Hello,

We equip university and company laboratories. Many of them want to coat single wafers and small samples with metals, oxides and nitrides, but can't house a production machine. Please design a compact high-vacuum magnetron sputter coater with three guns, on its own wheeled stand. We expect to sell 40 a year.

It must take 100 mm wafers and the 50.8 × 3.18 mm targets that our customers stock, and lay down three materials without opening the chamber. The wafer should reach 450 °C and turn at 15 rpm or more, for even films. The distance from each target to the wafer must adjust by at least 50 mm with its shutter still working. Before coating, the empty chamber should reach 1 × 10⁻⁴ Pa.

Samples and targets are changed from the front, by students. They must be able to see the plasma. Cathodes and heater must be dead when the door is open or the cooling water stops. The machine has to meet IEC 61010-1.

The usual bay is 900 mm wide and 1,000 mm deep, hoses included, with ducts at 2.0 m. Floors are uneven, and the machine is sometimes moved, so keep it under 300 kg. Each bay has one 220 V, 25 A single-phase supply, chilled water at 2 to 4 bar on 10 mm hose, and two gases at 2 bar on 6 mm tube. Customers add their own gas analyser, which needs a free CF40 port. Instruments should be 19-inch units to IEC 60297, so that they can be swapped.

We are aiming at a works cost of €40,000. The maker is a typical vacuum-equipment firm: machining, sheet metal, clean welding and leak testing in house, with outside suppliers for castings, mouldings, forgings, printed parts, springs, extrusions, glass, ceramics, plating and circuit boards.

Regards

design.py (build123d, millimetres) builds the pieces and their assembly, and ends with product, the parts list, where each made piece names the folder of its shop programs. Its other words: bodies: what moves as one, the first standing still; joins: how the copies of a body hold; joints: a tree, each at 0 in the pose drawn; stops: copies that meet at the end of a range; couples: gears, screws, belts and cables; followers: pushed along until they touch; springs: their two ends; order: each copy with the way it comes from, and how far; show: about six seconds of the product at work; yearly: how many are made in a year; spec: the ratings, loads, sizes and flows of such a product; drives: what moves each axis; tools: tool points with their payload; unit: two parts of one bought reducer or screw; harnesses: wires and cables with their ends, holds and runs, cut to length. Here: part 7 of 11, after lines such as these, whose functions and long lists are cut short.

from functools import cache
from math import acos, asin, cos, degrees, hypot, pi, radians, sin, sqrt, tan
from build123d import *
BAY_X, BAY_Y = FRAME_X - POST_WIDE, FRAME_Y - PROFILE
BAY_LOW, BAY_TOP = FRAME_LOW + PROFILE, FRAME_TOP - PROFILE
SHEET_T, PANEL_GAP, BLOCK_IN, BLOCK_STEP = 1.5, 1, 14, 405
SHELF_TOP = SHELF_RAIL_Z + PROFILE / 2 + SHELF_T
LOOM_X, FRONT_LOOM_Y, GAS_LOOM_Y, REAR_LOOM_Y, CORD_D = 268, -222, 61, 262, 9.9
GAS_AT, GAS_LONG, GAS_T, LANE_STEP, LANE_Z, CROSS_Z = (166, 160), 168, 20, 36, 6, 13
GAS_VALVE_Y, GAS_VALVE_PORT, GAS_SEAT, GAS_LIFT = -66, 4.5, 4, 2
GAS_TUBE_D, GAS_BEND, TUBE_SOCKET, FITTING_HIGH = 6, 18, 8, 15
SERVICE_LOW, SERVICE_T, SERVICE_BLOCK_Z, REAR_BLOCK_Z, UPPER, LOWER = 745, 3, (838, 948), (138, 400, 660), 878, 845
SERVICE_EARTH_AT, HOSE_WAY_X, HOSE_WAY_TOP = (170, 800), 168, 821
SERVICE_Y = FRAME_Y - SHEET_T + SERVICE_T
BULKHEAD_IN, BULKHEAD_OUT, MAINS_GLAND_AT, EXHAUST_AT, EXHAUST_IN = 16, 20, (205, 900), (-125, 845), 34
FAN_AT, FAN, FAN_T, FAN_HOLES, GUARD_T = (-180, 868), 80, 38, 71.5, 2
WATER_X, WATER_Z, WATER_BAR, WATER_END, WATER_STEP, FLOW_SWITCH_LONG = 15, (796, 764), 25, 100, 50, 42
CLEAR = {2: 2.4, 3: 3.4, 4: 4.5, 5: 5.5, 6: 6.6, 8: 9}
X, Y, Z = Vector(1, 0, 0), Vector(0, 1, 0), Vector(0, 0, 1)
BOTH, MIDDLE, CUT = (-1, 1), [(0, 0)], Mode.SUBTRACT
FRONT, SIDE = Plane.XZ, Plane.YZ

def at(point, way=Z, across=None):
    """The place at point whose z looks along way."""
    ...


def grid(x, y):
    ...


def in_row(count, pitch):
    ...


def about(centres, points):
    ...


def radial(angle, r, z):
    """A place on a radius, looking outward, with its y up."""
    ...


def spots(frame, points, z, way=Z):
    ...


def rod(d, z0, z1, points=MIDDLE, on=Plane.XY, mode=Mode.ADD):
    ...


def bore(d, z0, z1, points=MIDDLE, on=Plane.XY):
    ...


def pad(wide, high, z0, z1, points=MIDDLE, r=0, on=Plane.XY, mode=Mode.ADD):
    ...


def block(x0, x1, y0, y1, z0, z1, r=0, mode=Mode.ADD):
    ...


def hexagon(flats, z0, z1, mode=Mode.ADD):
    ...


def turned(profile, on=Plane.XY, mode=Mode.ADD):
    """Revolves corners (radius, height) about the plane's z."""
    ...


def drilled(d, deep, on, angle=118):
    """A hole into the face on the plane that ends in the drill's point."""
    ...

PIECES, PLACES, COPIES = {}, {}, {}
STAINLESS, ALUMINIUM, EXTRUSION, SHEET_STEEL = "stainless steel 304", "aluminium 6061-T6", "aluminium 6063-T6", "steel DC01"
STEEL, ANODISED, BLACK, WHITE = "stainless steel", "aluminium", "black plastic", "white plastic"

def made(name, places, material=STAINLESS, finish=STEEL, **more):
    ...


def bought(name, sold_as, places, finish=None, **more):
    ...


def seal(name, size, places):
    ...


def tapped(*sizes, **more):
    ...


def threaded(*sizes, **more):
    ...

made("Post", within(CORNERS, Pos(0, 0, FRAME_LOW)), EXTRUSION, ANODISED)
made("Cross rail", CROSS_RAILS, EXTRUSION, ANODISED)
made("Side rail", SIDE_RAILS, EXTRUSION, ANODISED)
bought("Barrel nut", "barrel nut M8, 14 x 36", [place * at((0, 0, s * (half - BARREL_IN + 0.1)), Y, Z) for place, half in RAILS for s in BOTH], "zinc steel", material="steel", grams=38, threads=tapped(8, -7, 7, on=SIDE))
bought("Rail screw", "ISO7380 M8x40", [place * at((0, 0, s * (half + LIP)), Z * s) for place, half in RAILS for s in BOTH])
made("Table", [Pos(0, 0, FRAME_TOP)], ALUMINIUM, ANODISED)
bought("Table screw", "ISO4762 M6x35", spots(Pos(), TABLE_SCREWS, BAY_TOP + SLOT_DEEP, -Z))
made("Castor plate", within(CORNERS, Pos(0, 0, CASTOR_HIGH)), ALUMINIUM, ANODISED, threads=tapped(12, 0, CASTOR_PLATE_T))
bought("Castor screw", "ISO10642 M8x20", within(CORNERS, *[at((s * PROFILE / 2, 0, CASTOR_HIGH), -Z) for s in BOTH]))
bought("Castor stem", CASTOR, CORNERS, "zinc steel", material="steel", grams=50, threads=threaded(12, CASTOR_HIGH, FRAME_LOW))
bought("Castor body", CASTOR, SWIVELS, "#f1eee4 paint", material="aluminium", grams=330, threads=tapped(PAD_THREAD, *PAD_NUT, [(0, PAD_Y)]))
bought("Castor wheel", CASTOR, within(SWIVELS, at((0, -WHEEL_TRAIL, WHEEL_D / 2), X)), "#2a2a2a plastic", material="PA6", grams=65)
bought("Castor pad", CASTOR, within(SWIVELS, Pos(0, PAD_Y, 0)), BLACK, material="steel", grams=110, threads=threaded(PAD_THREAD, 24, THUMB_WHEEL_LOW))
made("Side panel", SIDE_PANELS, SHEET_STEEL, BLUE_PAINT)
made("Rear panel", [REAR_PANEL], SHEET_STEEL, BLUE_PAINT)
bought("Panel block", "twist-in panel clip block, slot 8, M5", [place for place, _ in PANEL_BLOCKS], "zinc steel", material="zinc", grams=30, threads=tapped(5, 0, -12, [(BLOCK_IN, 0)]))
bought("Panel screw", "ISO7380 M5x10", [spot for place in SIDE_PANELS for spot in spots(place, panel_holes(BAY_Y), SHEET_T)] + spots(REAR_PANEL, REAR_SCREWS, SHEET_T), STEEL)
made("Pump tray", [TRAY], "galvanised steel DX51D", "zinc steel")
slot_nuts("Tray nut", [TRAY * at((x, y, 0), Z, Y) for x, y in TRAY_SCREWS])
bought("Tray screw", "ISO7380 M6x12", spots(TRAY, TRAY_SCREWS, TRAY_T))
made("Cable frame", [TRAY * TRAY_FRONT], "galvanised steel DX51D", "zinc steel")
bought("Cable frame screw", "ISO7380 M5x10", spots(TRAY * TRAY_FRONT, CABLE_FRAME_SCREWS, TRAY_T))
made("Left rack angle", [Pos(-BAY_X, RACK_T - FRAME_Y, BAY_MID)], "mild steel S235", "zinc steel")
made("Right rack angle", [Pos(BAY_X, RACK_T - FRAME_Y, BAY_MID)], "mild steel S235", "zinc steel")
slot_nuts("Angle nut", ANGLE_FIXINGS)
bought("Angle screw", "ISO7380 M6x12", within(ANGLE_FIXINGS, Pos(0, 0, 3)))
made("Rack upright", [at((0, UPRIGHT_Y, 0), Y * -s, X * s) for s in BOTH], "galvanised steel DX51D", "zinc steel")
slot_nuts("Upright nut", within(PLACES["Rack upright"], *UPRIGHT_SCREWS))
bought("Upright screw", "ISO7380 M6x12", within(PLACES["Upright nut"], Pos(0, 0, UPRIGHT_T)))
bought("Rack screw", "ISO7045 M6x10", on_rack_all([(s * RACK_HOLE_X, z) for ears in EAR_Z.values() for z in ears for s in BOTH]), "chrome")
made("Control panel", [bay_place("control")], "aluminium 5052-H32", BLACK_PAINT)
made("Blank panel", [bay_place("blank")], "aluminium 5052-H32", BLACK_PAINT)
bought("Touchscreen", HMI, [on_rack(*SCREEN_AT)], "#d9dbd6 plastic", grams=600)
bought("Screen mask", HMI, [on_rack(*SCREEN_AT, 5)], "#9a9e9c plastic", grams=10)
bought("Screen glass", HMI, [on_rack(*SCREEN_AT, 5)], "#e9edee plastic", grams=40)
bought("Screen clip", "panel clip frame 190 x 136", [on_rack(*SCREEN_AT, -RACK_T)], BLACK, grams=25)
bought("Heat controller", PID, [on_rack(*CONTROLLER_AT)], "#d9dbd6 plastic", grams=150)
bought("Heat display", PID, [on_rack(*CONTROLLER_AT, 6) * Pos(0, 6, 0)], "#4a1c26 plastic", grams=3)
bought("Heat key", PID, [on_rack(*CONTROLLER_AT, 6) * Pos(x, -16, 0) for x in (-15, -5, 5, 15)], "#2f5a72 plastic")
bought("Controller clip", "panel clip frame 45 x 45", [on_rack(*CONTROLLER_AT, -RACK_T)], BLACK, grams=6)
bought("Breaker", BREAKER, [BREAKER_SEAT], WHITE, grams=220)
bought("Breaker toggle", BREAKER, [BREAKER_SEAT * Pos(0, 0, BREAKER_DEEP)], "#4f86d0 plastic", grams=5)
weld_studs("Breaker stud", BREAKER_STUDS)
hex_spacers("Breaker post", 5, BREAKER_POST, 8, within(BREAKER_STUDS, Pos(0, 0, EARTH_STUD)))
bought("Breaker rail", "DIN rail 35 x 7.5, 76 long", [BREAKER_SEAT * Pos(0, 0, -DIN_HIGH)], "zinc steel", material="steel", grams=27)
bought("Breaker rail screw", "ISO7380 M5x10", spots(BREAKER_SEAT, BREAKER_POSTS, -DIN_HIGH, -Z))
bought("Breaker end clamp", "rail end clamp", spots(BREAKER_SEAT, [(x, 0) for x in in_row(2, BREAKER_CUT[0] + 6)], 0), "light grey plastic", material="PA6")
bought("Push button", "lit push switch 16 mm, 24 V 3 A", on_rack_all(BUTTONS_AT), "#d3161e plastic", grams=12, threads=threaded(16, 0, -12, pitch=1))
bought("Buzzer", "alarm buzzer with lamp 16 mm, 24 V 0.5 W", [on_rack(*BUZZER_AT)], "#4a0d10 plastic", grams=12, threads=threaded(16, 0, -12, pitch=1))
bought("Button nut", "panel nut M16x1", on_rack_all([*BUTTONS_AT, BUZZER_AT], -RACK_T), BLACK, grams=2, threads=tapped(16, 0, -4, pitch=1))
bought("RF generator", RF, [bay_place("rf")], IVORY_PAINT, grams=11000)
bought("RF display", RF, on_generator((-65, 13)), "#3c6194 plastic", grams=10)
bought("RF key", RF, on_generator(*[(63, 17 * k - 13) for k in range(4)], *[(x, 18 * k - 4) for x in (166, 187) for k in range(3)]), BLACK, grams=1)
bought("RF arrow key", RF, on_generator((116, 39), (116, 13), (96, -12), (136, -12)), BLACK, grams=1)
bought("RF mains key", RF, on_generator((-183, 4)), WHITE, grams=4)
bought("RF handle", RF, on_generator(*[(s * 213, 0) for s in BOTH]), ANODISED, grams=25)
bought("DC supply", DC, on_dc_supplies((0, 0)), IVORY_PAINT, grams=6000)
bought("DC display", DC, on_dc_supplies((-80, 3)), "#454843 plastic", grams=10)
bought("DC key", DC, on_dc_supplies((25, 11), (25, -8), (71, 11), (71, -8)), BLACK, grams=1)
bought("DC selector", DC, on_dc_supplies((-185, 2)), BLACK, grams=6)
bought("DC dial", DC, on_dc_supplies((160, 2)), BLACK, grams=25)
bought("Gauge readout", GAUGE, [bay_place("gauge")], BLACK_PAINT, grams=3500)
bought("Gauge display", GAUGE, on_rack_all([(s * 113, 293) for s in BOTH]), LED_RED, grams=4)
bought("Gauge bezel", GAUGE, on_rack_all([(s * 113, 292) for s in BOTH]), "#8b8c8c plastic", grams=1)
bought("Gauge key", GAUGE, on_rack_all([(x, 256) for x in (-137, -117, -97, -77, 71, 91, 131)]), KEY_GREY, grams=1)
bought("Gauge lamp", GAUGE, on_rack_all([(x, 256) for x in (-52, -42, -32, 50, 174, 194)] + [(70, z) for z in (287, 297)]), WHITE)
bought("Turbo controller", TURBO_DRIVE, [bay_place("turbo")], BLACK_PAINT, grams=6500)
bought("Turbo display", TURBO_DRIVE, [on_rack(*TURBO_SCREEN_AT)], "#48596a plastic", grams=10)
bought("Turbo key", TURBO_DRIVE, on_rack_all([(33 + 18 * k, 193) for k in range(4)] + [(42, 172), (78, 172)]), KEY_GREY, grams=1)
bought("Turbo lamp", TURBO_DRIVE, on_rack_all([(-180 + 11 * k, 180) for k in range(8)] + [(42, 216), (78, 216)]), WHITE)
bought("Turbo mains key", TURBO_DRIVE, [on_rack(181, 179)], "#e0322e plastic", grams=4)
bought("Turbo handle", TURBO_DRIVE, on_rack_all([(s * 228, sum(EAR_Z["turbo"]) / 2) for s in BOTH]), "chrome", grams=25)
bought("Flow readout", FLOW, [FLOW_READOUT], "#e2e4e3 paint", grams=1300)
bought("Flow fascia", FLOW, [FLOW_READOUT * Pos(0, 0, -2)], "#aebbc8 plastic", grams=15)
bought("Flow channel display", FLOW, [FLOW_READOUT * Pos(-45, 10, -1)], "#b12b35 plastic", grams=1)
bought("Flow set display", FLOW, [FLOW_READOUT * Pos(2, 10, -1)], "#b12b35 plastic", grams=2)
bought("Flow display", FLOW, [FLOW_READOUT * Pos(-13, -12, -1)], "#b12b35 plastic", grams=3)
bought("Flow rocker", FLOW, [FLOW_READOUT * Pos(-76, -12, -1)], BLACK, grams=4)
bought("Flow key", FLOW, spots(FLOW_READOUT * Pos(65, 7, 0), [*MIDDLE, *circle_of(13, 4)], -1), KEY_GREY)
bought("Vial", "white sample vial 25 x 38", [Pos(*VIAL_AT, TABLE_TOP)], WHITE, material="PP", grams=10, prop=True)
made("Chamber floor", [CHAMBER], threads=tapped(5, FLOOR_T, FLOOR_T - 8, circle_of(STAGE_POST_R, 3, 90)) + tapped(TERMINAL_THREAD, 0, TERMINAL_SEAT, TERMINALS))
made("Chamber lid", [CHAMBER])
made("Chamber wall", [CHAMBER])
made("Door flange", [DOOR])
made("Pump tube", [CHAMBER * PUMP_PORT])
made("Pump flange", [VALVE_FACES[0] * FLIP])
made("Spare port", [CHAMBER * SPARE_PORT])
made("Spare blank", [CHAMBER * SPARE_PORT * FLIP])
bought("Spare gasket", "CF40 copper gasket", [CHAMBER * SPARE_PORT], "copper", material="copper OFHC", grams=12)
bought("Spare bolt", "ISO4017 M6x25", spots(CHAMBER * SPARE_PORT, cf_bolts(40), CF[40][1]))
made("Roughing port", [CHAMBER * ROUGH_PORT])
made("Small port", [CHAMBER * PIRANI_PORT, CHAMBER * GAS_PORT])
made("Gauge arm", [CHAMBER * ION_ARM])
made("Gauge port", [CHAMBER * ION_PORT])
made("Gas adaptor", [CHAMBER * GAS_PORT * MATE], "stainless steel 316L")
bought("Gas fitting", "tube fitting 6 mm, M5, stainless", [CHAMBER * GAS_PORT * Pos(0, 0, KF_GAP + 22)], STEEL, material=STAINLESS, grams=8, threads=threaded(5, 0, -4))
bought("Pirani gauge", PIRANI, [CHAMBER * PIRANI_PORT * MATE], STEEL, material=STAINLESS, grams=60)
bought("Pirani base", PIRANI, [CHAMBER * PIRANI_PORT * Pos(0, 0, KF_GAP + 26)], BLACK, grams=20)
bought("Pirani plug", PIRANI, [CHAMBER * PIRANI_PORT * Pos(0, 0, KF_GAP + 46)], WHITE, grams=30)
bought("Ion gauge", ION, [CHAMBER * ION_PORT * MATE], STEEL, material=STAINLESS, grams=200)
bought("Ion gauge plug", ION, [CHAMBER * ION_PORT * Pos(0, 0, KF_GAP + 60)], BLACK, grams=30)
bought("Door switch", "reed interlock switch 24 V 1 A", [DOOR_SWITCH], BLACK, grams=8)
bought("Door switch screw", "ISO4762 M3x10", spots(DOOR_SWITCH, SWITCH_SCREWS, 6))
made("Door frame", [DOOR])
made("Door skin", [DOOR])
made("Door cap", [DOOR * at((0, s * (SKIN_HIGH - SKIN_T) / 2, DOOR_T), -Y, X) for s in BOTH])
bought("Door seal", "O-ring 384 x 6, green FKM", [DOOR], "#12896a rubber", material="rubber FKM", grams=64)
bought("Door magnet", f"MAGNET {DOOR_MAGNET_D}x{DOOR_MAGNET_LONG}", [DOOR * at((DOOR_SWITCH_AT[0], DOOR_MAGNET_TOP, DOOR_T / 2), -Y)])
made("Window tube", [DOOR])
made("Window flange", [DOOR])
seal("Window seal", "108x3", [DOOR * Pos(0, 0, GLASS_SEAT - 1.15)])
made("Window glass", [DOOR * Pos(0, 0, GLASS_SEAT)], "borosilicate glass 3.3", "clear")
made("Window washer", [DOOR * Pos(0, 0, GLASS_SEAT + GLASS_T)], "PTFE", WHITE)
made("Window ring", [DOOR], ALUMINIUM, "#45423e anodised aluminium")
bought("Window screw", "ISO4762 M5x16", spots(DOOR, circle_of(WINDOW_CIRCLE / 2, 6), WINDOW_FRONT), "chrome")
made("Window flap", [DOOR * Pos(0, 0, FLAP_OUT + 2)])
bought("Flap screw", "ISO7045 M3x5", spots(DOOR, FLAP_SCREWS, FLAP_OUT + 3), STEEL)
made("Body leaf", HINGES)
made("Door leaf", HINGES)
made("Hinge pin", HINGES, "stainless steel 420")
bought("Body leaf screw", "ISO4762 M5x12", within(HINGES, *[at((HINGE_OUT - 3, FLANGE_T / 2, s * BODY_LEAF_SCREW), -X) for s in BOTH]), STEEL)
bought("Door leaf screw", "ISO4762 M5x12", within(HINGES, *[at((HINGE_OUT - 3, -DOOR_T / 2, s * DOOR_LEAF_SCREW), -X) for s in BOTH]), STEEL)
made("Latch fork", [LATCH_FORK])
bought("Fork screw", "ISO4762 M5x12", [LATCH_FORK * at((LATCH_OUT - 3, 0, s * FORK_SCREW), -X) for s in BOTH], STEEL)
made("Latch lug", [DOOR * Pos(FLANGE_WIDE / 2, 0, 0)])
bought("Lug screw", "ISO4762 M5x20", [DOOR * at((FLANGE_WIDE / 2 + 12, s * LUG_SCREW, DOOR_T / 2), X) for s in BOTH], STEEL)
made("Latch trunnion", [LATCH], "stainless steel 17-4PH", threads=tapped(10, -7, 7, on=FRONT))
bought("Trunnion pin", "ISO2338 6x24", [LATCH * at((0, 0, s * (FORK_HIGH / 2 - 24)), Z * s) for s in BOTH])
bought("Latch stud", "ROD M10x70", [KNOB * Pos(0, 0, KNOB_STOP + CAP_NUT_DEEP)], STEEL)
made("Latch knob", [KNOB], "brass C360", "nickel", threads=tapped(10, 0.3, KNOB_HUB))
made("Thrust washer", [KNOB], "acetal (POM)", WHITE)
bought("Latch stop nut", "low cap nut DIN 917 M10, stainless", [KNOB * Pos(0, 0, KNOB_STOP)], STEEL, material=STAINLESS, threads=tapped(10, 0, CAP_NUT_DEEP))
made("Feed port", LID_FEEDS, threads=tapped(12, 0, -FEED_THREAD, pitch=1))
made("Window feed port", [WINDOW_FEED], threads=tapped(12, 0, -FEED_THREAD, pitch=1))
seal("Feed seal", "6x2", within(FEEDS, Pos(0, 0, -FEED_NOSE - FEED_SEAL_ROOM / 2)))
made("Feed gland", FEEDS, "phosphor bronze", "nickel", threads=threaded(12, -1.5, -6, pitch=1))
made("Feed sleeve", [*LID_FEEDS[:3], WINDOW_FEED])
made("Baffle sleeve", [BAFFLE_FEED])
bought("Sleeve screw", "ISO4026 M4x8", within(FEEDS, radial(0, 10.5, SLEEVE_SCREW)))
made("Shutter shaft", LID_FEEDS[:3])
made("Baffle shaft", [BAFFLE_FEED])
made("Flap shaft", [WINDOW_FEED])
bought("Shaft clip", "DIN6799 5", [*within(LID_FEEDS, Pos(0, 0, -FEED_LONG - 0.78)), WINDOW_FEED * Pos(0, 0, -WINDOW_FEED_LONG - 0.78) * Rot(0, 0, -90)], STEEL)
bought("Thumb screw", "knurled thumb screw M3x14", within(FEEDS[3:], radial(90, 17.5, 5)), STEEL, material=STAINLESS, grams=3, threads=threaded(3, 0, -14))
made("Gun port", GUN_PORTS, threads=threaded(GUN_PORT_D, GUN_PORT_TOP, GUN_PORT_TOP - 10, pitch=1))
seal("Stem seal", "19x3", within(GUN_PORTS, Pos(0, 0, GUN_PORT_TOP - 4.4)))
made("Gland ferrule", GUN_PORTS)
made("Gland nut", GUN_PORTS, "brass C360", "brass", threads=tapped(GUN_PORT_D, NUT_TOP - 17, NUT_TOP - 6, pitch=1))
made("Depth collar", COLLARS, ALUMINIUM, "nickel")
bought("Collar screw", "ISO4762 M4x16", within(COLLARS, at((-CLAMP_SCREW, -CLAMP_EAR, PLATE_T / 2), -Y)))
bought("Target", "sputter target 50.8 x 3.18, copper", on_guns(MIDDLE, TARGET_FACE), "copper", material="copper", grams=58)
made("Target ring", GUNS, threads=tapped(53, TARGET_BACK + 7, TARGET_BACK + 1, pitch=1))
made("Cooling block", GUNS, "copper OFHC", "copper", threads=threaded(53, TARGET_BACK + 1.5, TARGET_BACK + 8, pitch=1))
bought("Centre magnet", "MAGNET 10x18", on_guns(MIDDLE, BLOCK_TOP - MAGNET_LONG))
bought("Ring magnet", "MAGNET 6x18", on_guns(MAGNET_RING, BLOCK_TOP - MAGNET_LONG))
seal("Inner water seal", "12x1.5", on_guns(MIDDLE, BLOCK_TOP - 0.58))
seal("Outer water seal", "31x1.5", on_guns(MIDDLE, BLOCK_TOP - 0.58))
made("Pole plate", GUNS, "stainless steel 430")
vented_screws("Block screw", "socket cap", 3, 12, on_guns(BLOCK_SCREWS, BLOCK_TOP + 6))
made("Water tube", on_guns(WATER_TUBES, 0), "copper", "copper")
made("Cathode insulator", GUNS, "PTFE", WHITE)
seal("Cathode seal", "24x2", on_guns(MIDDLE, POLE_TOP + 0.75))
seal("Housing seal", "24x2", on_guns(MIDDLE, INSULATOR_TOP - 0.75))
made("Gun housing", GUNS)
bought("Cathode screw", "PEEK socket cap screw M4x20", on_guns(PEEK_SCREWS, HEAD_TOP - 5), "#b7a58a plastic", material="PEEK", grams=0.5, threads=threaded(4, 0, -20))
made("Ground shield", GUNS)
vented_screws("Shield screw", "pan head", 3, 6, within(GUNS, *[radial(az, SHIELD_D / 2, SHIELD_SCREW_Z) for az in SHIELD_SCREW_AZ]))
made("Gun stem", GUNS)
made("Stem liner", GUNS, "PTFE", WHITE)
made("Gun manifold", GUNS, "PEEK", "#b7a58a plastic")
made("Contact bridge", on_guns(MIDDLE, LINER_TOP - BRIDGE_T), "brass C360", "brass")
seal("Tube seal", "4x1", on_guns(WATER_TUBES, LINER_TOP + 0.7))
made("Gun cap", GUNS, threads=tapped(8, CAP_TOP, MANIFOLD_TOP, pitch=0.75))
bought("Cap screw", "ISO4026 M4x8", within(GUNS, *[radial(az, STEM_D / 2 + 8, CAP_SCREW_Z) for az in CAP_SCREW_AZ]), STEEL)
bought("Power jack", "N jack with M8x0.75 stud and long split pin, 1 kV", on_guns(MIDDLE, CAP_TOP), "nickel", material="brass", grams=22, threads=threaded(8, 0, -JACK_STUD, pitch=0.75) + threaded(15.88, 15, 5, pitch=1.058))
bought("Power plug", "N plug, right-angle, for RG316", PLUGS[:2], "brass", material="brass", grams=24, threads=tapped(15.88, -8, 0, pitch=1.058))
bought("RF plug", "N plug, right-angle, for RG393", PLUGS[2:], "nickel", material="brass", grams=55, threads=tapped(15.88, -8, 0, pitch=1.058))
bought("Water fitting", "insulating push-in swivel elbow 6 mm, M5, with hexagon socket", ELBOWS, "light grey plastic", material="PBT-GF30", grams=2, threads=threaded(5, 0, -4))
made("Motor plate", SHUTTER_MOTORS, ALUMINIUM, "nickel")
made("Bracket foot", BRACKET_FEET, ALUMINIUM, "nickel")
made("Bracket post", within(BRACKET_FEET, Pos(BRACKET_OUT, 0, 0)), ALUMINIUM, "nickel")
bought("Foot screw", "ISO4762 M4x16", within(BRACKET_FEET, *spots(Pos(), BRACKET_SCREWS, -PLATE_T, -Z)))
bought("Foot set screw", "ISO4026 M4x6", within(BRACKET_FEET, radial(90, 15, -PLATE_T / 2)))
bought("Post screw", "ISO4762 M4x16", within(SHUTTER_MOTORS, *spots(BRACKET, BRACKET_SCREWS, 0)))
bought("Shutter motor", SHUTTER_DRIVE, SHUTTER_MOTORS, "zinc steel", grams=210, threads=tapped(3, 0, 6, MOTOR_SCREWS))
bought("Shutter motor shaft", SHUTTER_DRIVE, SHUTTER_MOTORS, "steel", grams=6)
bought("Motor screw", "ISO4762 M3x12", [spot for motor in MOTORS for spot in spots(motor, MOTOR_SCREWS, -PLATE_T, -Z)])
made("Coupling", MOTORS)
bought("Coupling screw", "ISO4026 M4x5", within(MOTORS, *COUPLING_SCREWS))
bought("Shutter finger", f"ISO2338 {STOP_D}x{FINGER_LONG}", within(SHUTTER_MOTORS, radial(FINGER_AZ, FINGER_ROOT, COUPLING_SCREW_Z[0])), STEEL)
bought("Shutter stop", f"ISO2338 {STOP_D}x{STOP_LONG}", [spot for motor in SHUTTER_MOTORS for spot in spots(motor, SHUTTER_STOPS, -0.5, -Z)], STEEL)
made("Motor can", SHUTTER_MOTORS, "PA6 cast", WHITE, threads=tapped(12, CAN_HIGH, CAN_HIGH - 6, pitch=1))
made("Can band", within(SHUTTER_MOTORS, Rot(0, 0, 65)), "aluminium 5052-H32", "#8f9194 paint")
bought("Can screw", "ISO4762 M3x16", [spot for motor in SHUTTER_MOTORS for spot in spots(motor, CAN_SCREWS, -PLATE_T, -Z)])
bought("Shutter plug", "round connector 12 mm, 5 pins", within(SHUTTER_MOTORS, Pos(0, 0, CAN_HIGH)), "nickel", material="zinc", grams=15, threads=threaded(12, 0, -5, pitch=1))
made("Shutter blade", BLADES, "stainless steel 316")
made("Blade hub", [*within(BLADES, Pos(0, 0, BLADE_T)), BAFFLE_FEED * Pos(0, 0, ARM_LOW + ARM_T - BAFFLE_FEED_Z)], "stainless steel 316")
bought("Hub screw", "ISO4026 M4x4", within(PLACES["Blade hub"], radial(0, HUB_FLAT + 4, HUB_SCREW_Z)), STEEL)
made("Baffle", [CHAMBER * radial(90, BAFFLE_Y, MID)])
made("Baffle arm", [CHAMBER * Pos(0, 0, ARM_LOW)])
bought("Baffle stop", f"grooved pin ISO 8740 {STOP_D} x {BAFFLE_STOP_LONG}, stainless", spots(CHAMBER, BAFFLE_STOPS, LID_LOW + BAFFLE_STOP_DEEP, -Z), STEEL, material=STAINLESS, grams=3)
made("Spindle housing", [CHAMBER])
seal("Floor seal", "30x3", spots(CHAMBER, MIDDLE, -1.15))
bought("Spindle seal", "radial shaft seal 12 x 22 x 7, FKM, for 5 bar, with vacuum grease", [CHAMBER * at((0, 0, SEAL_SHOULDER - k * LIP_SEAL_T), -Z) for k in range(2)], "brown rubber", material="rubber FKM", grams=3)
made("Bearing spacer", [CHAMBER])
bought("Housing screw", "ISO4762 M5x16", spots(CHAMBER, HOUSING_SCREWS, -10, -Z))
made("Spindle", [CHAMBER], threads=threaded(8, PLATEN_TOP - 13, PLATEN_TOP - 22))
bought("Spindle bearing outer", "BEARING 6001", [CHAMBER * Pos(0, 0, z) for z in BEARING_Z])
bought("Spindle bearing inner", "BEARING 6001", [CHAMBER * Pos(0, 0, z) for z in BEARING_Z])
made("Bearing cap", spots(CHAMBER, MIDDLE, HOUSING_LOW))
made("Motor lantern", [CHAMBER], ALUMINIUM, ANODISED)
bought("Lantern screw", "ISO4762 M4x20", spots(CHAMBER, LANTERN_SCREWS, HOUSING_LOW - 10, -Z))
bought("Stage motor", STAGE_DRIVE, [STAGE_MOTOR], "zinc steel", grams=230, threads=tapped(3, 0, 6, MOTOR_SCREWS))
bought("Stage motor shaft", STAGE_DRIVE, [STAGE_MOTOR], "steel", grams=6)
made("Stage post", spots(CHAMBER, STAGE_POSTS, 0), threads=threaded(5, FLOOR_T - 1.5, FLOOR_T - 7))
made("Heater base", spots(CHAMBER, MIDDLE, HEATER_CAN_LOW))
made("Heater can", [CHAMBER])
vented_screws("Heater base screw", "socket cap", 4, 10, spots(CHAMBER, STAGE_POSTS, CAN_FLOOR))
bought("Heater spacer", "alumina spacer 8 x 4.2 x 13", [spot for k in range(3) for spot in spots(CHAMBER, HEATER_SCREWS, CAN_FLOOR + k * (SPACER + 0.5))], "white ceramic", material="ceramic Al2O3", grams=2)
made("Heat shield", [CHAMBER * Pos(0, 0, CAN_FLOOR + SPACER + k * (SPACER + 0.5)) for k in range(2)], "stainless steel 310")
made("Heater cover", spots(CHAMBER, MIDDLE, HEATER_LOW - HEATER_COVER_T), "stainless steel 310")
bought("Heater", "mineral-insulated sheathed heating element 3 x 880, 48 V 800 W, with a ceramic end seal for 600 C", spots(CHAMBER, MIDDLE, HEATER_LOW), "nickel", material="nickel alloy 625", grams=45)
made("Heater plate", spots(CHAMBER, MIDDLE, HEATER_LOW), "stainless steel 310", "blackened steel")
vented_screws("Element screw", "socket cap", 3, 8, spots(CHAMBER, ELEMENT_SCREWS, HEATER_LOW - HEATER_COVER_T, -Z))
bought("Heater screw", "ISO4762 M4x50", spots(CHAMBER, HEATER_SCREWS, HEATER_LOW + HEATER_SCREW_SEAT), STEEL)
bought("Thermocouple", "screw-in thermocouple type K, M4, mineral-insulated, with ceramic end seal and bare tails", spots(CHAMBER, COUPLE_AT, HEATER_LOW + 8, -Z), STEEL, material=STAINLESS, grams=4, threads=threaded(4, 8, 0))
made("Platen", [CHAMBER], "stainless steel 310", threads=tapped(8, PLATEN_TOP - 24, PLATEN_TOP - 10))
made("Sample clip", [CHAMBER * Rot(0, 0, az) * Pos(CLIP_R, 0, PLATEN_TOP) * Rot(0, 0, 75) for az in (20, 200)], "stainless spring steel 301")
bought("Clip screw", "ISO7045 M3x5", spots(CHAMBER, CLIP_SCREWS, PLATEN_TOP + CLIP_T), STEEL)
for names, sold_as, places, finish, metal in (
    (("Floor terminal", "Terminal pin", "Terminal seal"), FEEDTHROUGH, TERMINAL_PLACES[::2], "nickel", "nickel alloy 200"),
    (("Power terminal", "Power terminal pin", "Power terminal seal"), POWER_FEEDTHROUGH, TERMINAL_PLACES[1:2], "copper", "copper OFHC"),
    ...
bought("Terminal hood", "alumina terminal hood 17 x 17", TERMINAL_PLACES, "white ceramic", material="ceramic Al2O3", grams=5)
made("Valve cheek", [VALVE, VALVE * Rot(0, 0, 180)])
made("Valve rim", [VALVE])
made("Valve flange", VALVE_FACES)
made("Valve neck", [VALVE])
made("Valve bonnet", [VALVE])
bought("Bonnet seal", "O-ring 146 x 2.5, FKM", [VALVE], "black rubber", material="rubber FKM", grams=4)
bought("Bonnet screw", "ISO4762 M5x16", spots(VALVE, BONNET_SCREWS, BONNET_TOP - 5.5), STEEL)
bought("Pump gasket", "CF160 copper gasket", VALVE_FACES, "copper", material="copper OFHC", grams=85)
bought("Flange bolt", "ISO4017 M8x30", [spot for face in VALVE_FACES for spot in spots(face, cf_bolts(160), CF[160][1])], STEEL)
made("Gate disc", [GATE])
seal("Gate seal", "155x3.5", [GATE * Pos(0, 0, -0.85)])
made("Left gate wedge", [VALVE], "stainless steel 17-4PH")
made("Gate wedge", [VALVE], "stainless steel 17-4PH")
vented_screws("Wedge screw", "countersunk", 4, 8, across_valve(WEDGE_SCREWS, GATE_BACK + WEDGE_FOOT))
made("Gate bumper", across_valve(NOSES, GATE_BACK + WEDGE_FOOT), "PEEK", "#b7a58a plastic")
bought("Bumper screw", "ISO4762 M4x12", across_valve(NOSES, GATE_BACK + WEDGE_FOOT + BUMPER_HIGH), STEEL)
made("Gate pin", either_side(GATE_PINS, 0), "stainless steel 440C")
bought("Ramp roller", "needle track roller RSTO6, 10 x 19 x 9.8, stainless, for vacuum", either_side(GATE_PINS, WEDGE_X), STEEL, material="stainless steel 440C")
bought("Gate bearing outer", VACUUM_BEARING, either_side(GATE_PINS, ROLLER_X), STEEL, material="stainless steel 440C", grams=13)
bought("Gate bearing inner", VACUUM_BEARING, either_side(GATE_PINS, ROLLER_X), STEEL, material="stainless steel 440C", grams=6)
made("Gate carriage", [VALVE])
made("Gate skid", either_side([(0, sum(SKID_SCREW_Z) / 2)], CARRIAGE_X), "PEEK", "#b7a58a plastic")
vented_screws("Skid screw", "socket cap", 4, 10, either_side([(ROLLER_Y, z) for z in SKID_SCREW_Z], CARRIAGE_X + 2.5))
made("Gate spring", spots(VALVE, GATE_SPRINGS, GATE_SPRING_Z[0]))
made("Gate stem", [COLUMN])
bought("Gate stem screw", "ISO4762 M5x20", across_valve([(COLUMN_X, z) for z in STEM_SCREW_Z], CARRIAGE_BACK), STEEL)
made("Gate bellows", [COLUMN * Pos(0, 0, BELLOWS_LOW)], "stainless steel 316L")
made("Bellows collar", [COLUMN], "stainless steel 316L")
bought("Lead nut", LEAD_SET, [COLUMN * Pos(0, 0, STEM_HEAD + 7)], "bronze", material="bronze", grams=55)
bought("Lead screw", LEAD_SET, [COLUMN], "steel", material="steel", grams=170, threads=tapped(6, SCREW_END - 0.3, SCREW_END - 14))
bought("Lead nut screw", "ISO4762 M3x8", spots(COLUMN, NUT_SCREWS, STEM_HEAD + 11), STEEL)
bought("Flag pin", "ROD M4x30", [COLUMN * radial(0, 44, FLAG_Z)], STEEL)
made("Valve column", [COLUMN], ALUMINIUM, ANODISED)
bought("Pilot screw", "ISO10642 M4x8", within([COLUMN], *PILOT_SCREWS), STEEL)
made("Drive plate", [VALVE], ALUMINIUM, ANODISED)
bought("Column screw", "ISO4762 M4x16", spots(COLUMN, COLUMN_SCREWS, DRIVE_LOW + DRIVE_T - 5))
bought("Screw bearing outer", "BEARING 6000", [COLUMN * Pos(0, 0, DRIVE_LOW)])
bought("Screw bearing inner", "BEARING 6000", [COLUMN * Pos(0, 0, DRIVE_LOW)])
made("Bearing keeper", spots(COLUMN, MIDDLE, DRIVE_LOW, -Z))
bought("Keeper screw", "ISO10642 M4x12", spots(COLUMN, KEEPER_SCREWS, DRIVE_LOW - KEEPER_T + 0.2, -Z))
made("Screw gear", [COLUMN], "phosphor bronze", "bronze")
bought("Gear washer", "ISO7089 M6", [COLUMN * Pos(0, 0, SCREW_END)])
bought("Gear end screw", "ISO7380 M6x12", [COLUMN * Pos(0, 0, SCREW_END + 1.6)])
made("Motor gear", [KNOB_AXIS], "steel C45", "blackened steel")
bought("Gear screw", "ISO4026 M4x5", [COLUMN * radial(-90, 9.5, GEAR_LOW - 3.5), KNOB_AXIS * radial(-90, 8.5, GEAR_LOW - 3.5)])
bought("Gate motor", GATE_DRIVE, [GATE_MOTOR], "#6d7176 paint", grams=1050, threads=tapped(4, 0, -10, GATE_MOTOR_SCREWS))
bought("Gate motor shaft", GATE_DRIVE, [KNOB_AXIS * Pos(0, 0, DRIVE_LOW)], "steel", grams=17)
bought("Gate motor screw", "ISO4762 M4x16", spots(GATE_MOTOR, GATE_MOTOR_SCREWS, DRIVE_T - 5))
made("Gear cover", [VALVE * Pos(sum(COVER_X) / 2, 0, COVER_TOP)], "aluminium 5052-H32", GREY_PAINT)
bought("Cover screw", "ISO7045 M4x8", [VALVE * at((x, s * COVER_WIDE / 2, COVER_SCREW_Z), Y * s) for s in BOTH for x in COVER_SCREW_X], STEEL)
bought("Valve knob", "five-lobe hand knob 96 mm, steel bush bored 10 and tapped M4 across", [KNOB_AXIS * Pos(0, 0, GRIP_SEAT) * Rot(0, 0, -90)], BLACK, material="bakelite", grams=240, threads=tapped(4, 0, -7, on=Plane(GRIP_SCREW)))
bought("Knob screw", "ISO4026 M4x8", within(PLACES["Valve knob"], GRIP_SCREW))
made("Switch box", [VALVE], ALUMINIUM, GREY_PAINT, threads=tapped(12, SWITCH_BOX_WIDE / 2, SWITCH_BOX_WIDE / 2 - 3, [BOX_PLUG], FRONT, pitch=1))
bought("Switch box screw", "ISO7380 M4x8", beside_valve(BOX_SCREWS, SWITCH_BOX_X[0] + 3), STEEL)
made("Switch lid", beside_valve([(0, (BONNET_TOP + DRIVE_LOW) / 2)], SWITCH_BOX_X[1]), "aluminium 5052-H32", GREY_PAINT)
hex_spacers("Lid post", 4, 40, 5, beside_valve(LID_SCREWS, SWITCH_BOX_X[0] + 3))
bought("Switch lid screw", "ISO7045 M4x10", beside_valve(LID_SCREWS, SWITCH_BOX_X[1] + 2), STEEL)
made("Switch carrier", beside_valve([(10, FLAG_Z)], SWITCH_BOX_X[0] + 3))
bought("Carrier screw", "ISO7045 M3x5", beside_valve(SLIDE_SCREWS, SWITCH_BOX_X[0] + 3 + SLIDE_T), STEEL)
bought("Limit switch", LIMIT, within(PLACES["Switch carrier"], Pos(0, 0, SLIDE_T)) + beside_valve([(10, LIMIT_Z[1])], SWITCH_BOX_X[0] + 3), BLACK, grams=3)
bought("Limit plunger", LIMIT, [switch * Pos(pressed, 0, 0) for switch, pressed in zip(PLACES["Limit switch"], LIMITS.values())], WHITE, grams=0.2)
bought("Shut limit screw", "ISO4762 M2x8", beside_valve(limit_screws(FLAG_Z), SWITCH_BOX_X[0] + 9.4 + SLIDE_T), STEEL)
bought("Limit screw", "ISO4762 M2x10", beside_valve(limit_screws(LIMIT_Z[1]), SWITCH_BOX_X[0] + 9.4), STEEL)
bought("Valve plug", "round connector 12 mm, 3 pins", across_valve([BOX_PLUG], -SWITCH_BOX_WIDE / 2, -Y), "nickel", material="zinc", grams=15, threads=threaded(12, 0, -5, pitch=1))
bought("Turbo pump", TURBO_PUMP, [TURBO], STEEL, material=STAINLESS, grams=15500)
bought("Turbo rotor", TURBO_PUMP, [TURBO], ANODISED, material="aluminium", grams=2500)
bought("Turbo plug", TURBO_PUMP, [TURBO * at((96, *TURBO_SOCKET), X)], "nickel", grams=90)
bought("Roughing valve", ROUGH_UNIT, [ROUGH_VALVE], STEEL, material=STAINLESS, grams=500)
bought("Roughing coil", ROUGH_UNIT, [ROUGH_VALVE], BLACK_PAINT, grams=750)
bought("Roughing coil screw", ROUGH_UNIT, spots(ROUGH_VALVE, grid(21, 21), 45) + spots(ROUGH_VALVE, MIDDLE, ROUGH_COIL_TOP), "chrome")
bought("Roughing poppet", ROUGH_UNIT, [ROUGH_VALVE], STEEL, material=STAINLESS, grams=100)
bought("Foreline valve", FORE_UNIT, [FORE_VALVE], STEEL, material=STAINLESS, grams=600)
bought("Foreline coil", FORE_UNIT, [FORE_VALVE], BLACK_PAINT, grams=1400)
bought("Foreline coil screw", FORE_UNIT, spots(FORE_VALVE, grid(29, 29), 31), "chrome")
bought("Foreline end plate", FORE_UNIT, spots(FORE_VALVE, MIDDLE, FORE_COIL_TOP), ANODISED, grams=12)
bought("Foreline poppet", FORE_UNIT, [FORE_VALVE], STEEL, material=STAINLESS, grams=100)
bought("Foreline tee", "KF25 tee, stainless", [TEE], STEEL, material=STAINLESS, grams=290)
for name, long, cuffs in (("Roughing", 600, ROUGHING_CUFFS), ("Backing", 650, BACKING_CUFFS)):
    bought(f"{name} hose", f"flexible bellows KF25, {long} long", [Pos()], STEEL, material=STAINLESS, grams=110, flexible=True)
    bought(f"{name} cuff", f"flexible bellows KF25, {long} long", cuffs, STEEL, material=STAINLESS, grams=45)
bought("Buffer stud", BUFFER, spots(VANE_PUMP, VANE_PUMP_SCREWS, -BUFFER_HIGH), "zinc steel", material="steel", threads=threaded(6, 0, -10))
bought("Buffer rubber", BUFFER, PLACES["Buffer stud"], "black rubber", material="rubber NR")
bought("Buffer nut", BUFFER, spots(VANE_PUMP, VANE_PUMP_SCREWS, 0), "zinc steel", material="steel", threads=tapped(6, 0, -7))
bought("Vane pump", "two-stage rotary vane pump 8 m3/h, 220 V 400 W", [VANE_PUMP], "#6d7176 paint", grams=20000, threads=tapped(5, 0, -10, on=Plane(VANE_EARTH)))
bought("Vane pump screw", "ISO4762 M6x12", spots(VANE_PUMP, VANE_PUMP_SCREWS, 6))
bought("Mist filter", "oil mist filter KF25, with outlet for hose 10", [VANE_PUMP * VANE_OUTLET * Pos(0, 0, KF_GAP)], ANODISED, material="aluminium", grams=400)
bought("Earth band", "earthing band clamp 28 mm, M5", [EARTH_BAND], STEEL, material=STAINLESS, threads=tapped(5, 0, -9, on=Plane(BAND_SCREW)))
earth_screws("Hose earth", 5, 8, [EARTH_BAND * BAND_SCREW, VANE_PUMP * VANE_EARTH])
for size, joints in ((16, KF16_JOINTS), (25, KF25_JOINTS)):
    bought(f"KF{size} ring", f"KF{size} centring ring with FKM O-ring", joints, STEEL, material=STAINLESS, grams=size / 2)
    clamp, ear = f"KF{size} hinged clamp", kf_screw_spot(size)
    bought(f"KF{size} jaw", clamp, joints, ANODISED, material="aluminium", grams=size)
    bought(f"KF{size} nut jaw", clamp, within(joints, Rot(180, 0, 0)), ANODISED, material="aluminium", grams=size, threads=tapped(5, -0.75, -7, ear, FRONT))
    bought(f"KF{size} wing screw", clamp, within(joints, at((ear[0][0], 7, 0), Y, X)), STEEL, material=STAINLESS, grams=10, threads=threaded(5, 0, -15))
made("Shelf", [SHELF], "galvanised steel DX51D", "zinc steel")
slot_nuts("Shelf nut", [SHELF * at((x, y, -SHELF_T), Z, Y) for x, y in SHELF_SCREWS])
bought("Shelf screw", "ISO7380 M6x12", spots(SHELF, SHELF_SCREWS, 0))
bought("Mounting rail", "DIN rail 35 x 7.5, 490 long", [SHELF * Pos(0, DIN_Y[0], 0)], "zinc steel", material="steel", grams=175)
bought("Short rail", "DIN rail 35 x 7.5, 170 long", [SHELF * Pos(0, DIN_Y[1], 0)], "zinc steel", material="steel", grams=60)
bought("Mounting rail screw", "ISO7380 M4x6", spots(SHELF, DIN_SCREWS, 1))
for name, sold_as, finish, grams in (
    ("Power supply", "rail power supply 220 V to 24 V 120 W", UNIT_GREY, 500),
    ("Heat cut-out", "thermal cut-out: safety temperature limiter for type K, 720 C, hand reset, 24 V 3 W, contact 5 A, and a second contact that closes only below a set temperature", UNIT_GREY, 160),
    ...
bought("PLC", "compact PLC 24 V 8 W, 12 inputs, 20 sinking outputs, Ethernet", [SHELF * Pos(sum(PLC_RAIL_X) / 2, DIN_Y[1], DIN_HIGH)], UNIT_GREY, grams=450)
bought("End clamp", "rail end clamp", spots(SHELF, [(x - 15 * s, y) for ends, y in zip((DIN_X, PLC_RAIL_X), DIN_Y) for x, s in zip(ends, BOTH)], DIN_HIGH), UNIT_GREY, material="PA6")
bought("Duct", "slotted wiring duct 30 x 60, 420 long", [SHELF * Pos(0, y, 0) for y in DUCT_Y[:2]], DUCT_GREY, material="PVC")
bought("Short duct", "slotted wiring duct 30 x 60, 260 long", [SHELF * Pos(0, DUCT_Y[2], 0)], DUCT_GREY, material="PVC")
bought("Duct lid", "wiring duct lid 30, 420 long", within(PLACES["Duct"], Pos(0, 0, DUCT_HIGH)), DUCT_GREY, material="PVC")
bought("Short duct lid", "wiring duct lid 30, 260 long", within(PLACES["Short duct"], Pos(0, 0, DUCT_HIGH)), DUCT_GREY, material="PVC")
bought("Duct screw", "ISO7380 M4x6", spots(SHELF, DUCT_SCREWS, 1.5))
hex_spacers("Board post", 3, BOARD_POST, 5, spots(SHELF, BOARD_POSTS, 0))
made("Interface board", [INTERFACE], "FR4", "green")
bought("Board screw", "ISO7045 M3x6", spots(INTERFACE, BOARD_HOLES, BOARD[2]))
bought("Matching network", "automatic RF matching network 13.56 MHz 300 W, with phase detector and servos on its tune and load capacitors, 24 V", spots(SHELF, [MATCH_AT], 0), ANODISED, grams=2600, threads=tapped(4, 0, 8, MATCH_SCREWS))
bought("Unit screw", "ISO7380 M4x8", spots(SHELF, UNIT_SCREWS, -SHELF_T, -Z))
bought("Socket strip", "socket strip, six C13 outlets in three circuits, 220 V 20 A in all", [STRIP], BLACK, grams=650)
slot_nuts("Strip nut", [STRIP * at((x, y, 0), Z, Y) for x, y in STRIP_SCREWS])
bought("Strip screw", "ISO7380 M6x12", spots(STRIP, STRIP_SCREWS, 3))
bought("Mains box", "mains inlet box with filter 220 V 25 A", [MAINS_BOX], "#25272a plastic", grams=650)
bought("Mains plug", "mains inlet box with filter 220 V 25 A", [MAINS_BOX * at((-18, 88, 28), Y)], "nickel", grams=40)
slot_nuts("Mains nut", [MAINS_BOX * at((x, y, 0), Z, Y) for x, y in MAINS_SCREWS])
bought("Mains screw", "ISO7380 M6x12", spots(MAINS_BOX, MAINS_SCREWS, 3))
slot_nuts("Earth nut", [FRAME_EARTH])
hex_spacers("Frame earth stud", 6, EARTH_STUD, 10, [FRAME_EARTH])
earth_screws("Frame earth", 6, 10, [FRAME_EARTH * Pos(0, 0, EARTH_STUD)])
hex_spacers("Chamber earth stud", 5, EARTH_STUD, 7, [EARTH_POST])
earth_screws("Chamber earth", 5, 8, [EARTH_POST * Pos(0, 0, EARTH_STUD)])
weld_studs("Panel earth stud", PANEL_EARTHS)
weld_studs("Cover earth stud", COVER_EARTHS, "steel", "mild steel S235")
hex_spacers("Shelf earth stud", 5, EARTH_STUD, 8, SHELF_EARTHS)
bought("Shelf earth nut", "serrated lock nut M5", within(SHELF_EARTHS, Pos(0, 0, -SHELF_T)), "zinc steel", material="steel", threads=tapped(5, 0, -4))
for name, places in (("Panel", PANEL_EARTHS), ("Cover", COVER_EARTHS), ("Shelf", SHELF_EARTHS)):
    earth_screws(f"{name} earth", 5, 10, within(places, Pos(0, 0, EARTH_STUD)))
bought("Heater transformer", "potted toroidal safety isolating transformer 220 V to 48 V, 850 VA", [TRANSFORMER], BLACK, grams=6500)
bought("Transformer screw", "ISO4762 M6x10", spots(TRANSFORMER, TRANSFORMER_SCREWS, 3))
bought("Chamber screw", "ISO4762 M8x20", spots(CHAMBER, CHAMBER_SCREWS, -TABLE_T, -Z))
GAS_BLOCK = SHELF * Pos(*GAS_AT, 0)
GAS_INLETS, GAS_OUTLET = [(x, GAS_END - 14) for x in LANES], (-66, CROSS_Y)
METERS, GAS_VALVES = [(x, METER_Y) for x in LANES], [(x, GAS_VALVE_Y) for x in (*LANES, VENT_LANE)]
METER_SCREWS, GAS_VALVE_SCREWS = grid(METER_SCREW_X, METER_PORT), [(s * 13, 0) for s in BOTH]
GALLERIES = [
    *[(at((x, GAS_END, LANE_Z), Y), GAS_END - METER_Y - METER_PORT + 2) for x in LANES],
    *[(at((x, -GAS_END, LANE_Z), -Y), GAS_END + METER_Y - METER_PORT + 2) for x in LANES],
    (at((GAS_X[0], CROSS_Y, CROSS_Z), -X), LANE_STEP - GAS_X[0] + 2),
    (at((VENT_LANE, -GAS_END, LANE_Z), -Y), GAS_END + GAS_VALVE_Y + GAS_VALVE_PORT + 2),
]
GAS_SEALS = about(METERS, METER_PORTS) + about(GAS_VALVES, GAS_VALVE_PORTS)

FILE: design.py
def make_air_filter():
    with BuildPart() as part:
        rod(5, -4, 0)
        hexagon(8, 0, 3)
        rod(7, 3, 12)
        bore(2.6, -4, 11)
    return part.part


def gas_riser(start):
    """Rise and reach of the tube from a fitting on the block to its union in the service panel."""
    return LOWER - SHELF_TOP - GAS_T - FITTING_HIGH + TUBE_SOCKET, SERVICE_Y - BULKHEAD_IN + TUBE_SOCKET - GAS_AT[1] - start[1]


def bent_tube(rise, reach):
    with BuildPart() as part:
        with BuildLine(SIDE) as path:
            FilletPolyline((0, 0), (0, rise), (reach, rise), radius=GAS_BEND)
        with BuildSketch():
            Circle(GAS_TUBE_D / 2)
            Circle(GAS_TUBE_D / 2 - 1, mode=CUT)
        sweep(path=path.line)
    return part.part


def make_gas_tube():
    return bent_tube(*gas_riser(GAS_INLETS[0]))


def make_mix_tube():
    return bent_tube(*gas_riser(GAS_OUTLET))


GAS_UNIT = "solenoid shut-off valve for a manifold, 24 V 4 W, spring shut"

made("Gas block", [GAS_BLOCK], "stainless steel 316L")
bought("Gallery plug", "sealing plug M5x5, stainless, with thread sealant", [GAS_BLOCK * mouth for mouth, _ in GALLERIES[:-1]], STEEL, material=STAINLESS, threads=threaded(5, 0, -5))
bought("Air filter", "sintered stainless filter M5", [GAS_BLOCK * GALLERIES[-1][0]], STEEL, material=STAINLESS, threads=threaded(5, 0, -4))
bought("Block fitting", "tube fitting 6 mm, M5, stainless", spots(GAS_BLOCK, [*GAS_INLETS, GAS_OUTLET], GAS_T), STEEL, material=STAINLESS, grams=8, threads=threaded(5, 0, -4))
seal("Gas seal", "4x1.5", spots(GAS_BLOCK, GAS_SEALS, GAS_T - 0.6))
bought("Flow controller", "mass flow controller 200 sccm, ports below, 24 V 4 W", spots(GAS_BLOCK, METERS, GAS_T), ANODISED, material=STAINLESS, grams=700)
bought("Meter screw", "ISO4762 M4x16", spots(GAS_BLOCK, about(METERS, METER_SCREWS), GAS_T + 10), STEEL)
bought("Gas valve", GAS_UNIT, spots(GAS_BLOCK, GAS_VALVES, GAS_T), STEEL, material=STAINLESS, grams=110)
bought("Gas plunger", GAS_UNIT, spots(GAS_BLOCK, GAS_VALVES, GAS_T + GAS_SEAT), STEEL, material=STAINLESS, grams=18)
bought("Gas valve screw", "ISO4762 M3x12", spots(GAS_BLOCK, about(GAS_VALVES, GAS_VALVE_SCREWS), GAS_T + 8), STEEL)
made("Gas tube", spots(GAS_BLOCK, GAS_INLETS, GAS_T + FITTING_HIGH - TUBE_SOCKET), "stainless steel 316L")
made("Mix tube", spots(GAS_BLOCK, [GAS_OUTLET], GAS_T + FITTING_HIGH - TUBE_SOCKET), "stainless steel 316L")


# ---------------------------------------------------------------- Service panel and water rails
# Every lead from the table ends on a bulkhead: x and z of each. The water stays outside the cabinet, and below every plug.

UNIONS = {name: (GAS_AT[0] + x, LOWER) for name, (x, _) in zip(("argon", "second gas", "gas"), (*GAS_INLETS, GAS_OUTLET))}
CONNECTORS = {
    **{name: (x, UPPER) for name, x in (("readout", -125), ("roughing", -100), ("foreline", -75), ("shutter 3", -50), ("shutter 1", -25), ("shutter 2", 55), ("door", 85), ("water", 115), ("gate", 150))},
    "pirani": (-90, LOWER),
}
# No plug enters another's socket: each M12 has a coding and number of poles of its own (IEC 61076-2)
CODINGS = {"readout": "A8", "roughing": "T4", "foreline": "L5", "shutter 3": "A12", "shutter 1": "A5", "shutter 2": "B5", "door": "C3", "water": "D4", "gate": "C6", "pirani": "A17"}
COAX, SOCKETS = {"power 1": (-50, LOWER), "power 2": (-10, LOWER), "power 3": (25, LOWER)}, {"gate motor": (180, UPPER)}
COLLECTOR_AT, LARGE_CONNECTORS = (12, UPPER), {"ion": ((70, LOWER), 17, "7 poles, 630 V 8 A"), "turbo": ((133, LOWER), 23, "8 poles, 630 V 20 A, for cable of 7 to 12")}
BULKHEADS = {**UNIONS, **CONNECTORS, **SOCKETS, "collector": COLLECTOR_AT}
BULKHEAD_KINDS = {
    "union": UNIONS, "socket": SOCKETS, "coax": COAX, "BNC": ["collector"],
    **{f"{code} connector": [name] for name, code in CODINGS.items()}, **{f"M{d} connector": [name] for name, (_, d, _) in LARGE_CONNECTORS.items()},
}
SERVICE_SCREWS = [(s * (BAY_X - BLOCK_IN), z) for z in SERVICE_BLOCK_Z for s in BOTH]
WATER_OUTLETS, WATER_RAIL_SCREWS = [(x, 0) for x in in_row(4, WATER_STEP)], [(s * WATER_STEP, s * 9) for s in BOTH]
WATER_RAILS_AT = [(WATER_X, z) for z in WATER_Z]
FAN_SCREWS = grid(FAN_HOLES / 2, FAN_HOLES / 2)


def make_service_panel():
    with BuildPart() as part:
        block(PANEL_GAP - BAY_X, BAY_X - PANEL_GAP, SERVICE_LOW + PANEL_GAP, BAY_TOP - PANEL_GAP, 0, SERVICE_T, 2)
        block(-BAY_X - 20, -HOSE_WAY_X, SERVICE_LOW - 20, HOSE_WAY_TOP, 0, SERVICE_T, 12, CUT)  # Way for the backing hose
        bore(12.2, 0, SERVICE_T, list(BULKHEADS.values()))
        for spot, d, _ in LARGE_CONNECTORS.values():
            bore(d + 0.2, 0, SERVICE_T, [spot])
        bore(16.2, 0, SERVICE_T, [MAINS_GLAND_AT, EXHAUST_AT, *COAX.values()])
        bore(FAN - 4, 0, SERVICE_T, [FAN_AT])
        bore(CLEAR[4], 0, SERVICE_T, about([FAN_AT], FAN_SCREWS))
        bore(CLEAR[5], 0, SERVICE_T, SERVICE_SCREWS)
        bore(CLEAR[4], 0, SERVICE_T, about(WATER_RAILS_AT, [(x, -y) for x, y in WATER_RAIL_SCREWS]))
    return part.part


def bulkhead(passage, d=12):
    with BuildPart() as part:
        rod(d, -BULKHEAD_IN, 0)
        hexagon(d + 3, 0, 4)
        rod(d, 4, BULKHEAD_OUT)
        if passage:
            bore(passage, -BULKHEAD_IN, BULKHEAD_OUT)
            bore(GAS_TUBE_D, -BULKHEAD_IN, TUBE_SOCKET - BULKHEAD_IN)
    return part.part


def make_mains_gland():
    with BuildPart() as part:
        turned([(0, -8), (8, -8), (8, 0), (7.6, 0), (7.6, 5.5), (10.6, 5.5), (10.6, 19), (7.6, 25), (0, 25)])
        hexagon(19, 0, 3.5)
        bore(CORD_D, -8, 25)
    return part.part


def make_exhaust_elbow():
    with BuildPart() as part:
        rod(16, -3, 15)
        rod(12, 15, 32)
        hexagon(20, -EXHAUST_IN + 12, -3)
        pad(20, 20, -EXHAUST_IN - 10, -EXHAUST_IN + 12, r=3)
        rod(18, -26, 0, [(0, -EXHAUST_IN)], FRONT)
        bore(9, -EXHAUST_IN, 32)
        bore(7.5, -26, 5, [(0, -EXHAUST_IN)], FRONT)
    return part.part


def make_fan():
    with BuildPart() as part:
        pad(FAN, FAN, -FAN_T, 0, r=4)
        bore(FAN - 4, -FAN_T, 0)
        bore(CLEAR[4], -FAN_T, 0, FAN_SCREWS)
        for wide, high in ((FAN, 4), (4, FAN)):
            pad(wide, high, -3, 0)
        turned([(0, 0), (18, 0), (18, -3), (14, -3), (14, -26), (2.05, -26), (2.05, -4), (0, -4)])
    return part.part


def make_fan_rotor():
    with BuildPart() as part:
        turned([(0, -4), (2, -4), (2, -28), (15, -28), (15, -5), (18, -5), (18, -34), (0, -34)])
        for k in range(5):
            pad(28, 1.2, 16, 35, on=Plane(radial(72 * k, 0, -20) * Rot(0, 0, 55)))
    return part.part


def make_fan_guard():
    with BuildPart() as part:
        with BuildSketch():
            for r in (38, 31, 24, 17, 10):
                Circle(r)
                Circle(r - 1.8, mode=CUT)
            for turn in (45, 135):
                Rectangle(FAN_HOLES * sqrt(2), 2.5, turn)
            with Locations(*FAN_SCREWS):
                Circle(4.25)
                Circle(CLEAR[4] / 2, mode=CUT)
        extrude(amount=GUARD_T)
    return part.part


def make_water_rail():
    with BuildPart() as part:
        pad(2 * WATER_END, WATER_BAR, 0, WATER_BAR)
        for end, d in zip(RAIL_ENDS, RAIL_THREADS):  # The gallery steps down where half of the water has left it
            drilled(d - 1, WATER_END, Plane(end))
            bore(d, -10, 0, on=Plane(end))
        bore(10, WATER_BAR / 2, WATER_BAR, WATER_OUTLETS)
        bore(4, 0, 8, WATER_RAIL_SCREWS)
    return part.part


def hose_fitting(d, hose):
    with BuildPart() as part:
        rod(d, -6, 0)
        hexagon(d + 4, 0, 6)
        rod(hose + 5, 6, FITTING_HIGH)
        bore(hose - 2, -6, FITTING_HIGH)
        bore(hose, 3, FITTING_HIGH)
    return part.part


def make_rail_plug():
    with BuildPart() as part:
        rod(RAIL_THREADS[0], -6, 0)
        rod(14, 0, 3)
        hexagon(5, -2, 3, CUT)
    return part.part


def make_flow_switch():
    with BuildPart() as part:
        rod(10, -6, 0)
        hexagon(17, 0, FLOW_SWITCH_LONG - 10)
        rod(11, FLOW_SWITCH_LONG - 10, FLOW_SWITCH_LONG)
        bore(4, -6, FLOW_SWITCH_LONG)
        bore(6, FLOW_SWITCH_LONG - 12, FLOW_SWITCH_LONG)
    return part.part


def at_rear(points, out=0):
    return [at((x, SERVICE_Y + out, z), Y, X) for x, z in points]


WATER_RAILS = at_rear(WATER_RAILS_AT)
RAIL_ENDS, RAIL_THREADS = [at((s * WATER_END, 0, WATER_BAR / 2), X * s, Z) for s in BOTH], (10, 12)
CABINET_FAN = "axial fan 80 x 80 x 38 with its motor, 24 V 9 W, 140 m3/h"

made("Service panel", [at((0, SERVICE_Y, 0), -Y, X)], "aluminium 5052-H32", ANODISED)
bought("Service screw", "ISO7380 M5x10", at_rear(SERVICE_SCREWS), STEEL)
for name, sold_as, material in (
    ("union", "bulkhead tube union 6 mm, M12", STAINLESS), ("BNC", "insulated BNC bulkhead adaptor, PTFE, M12x1, with its plugs", "brass"),
    ("socket", "bulkhead power socket M12, S-coded, 3 poles and earth, 630 V, with its plug", "brass"),
    *[(f"{code} connector", f"round bulkhead connector M12, {code[0]}-coded, {code[1:]} poles, with its plug", "brass") for code in CODINGS.values()],
):
    bought(f"Bulkhead {name}", sold_as, at_rear(map(BULKHEADS.get, BULKHEAD_KINDS[name])), "nickel", material=material, grams=24, threads=threaded(12, 0, -10, pitch=1))
for spot, d, rating in LARGE_CONNECTORS.values():
    bought(f"Bulkhead M{d} connector", f"round bulkhead connector M{d}, {rating}, with its plug", at_rear([spot]), "nickel", material="zinc", threads=threaded(d, 0, -10, pitch=1))
    bought(f"Bulkhead M{d} nut", f"panel nut M{d}x1", at_rear([spot], -SERVICE_T), "nickel", material="brass", threads=tapped(d, 0, -4, pitch=1))
bought("Bulkhead nut", "panel nut M12x1", at_rear(BULKHEADS.values(), -SERVICE_T), "nickel", material="brass", threads=tapped(12, 0, -4, pitch=1))
bought("Bulkhead coax", "N bulkhead adaptor 1 kV, M16x1, with its plugs", at_rear(COAX.values()), "nickel", material="brass", grams=55, threads=threaded(16, 0, -10, pitch=1))
bought("Coax nut", "panel nut M16x1", at_rear(COAX.values(), -SERVICE_T), "nickel", material="brass", threads=tapped(16, 0, -4, pitch=1))
bought("Mains gland", "GLAND M16", at_rear([MAINS_GLAND_AT]), BLACK)
bought("Mains gland nut", "lock nut M16x1.5", at_rear([MAINS_GLAND_AT], -SERVICE_T), "nickel", material="brass", threads=tapped(16, 0, -4, pitch=1.5))
bought("Exhaust elbow", "bulkhead elbow M16x1.5 for hose 10", at_rear([EXHAUST_AT]), "nickel", material="brass", grams=70, threads=threaded(16, 15, -3, pitch=1.5))
bought("Exhaust nut", "lock nut M16x1.5, brass", at_rear([EXHAUST_AT], 4), "nickel", material="brass", threads=tapped(16, 0, -4, pitch=1.5))
bought("Fan", CABINET_FAN, at_rear([FAN_AT], -SERVICE_T), BLACK, material="PBT-GF30", grams=130)

bought("Fan rotor", CABINET_FAN, PLACES["Fan"], BLACK, material="PBT-GF30", grams=50)
bought("Fan guard", "wire finger guard 80 mm", at_rear([FAN_AT]), "chrome", material="steel", grams=18)
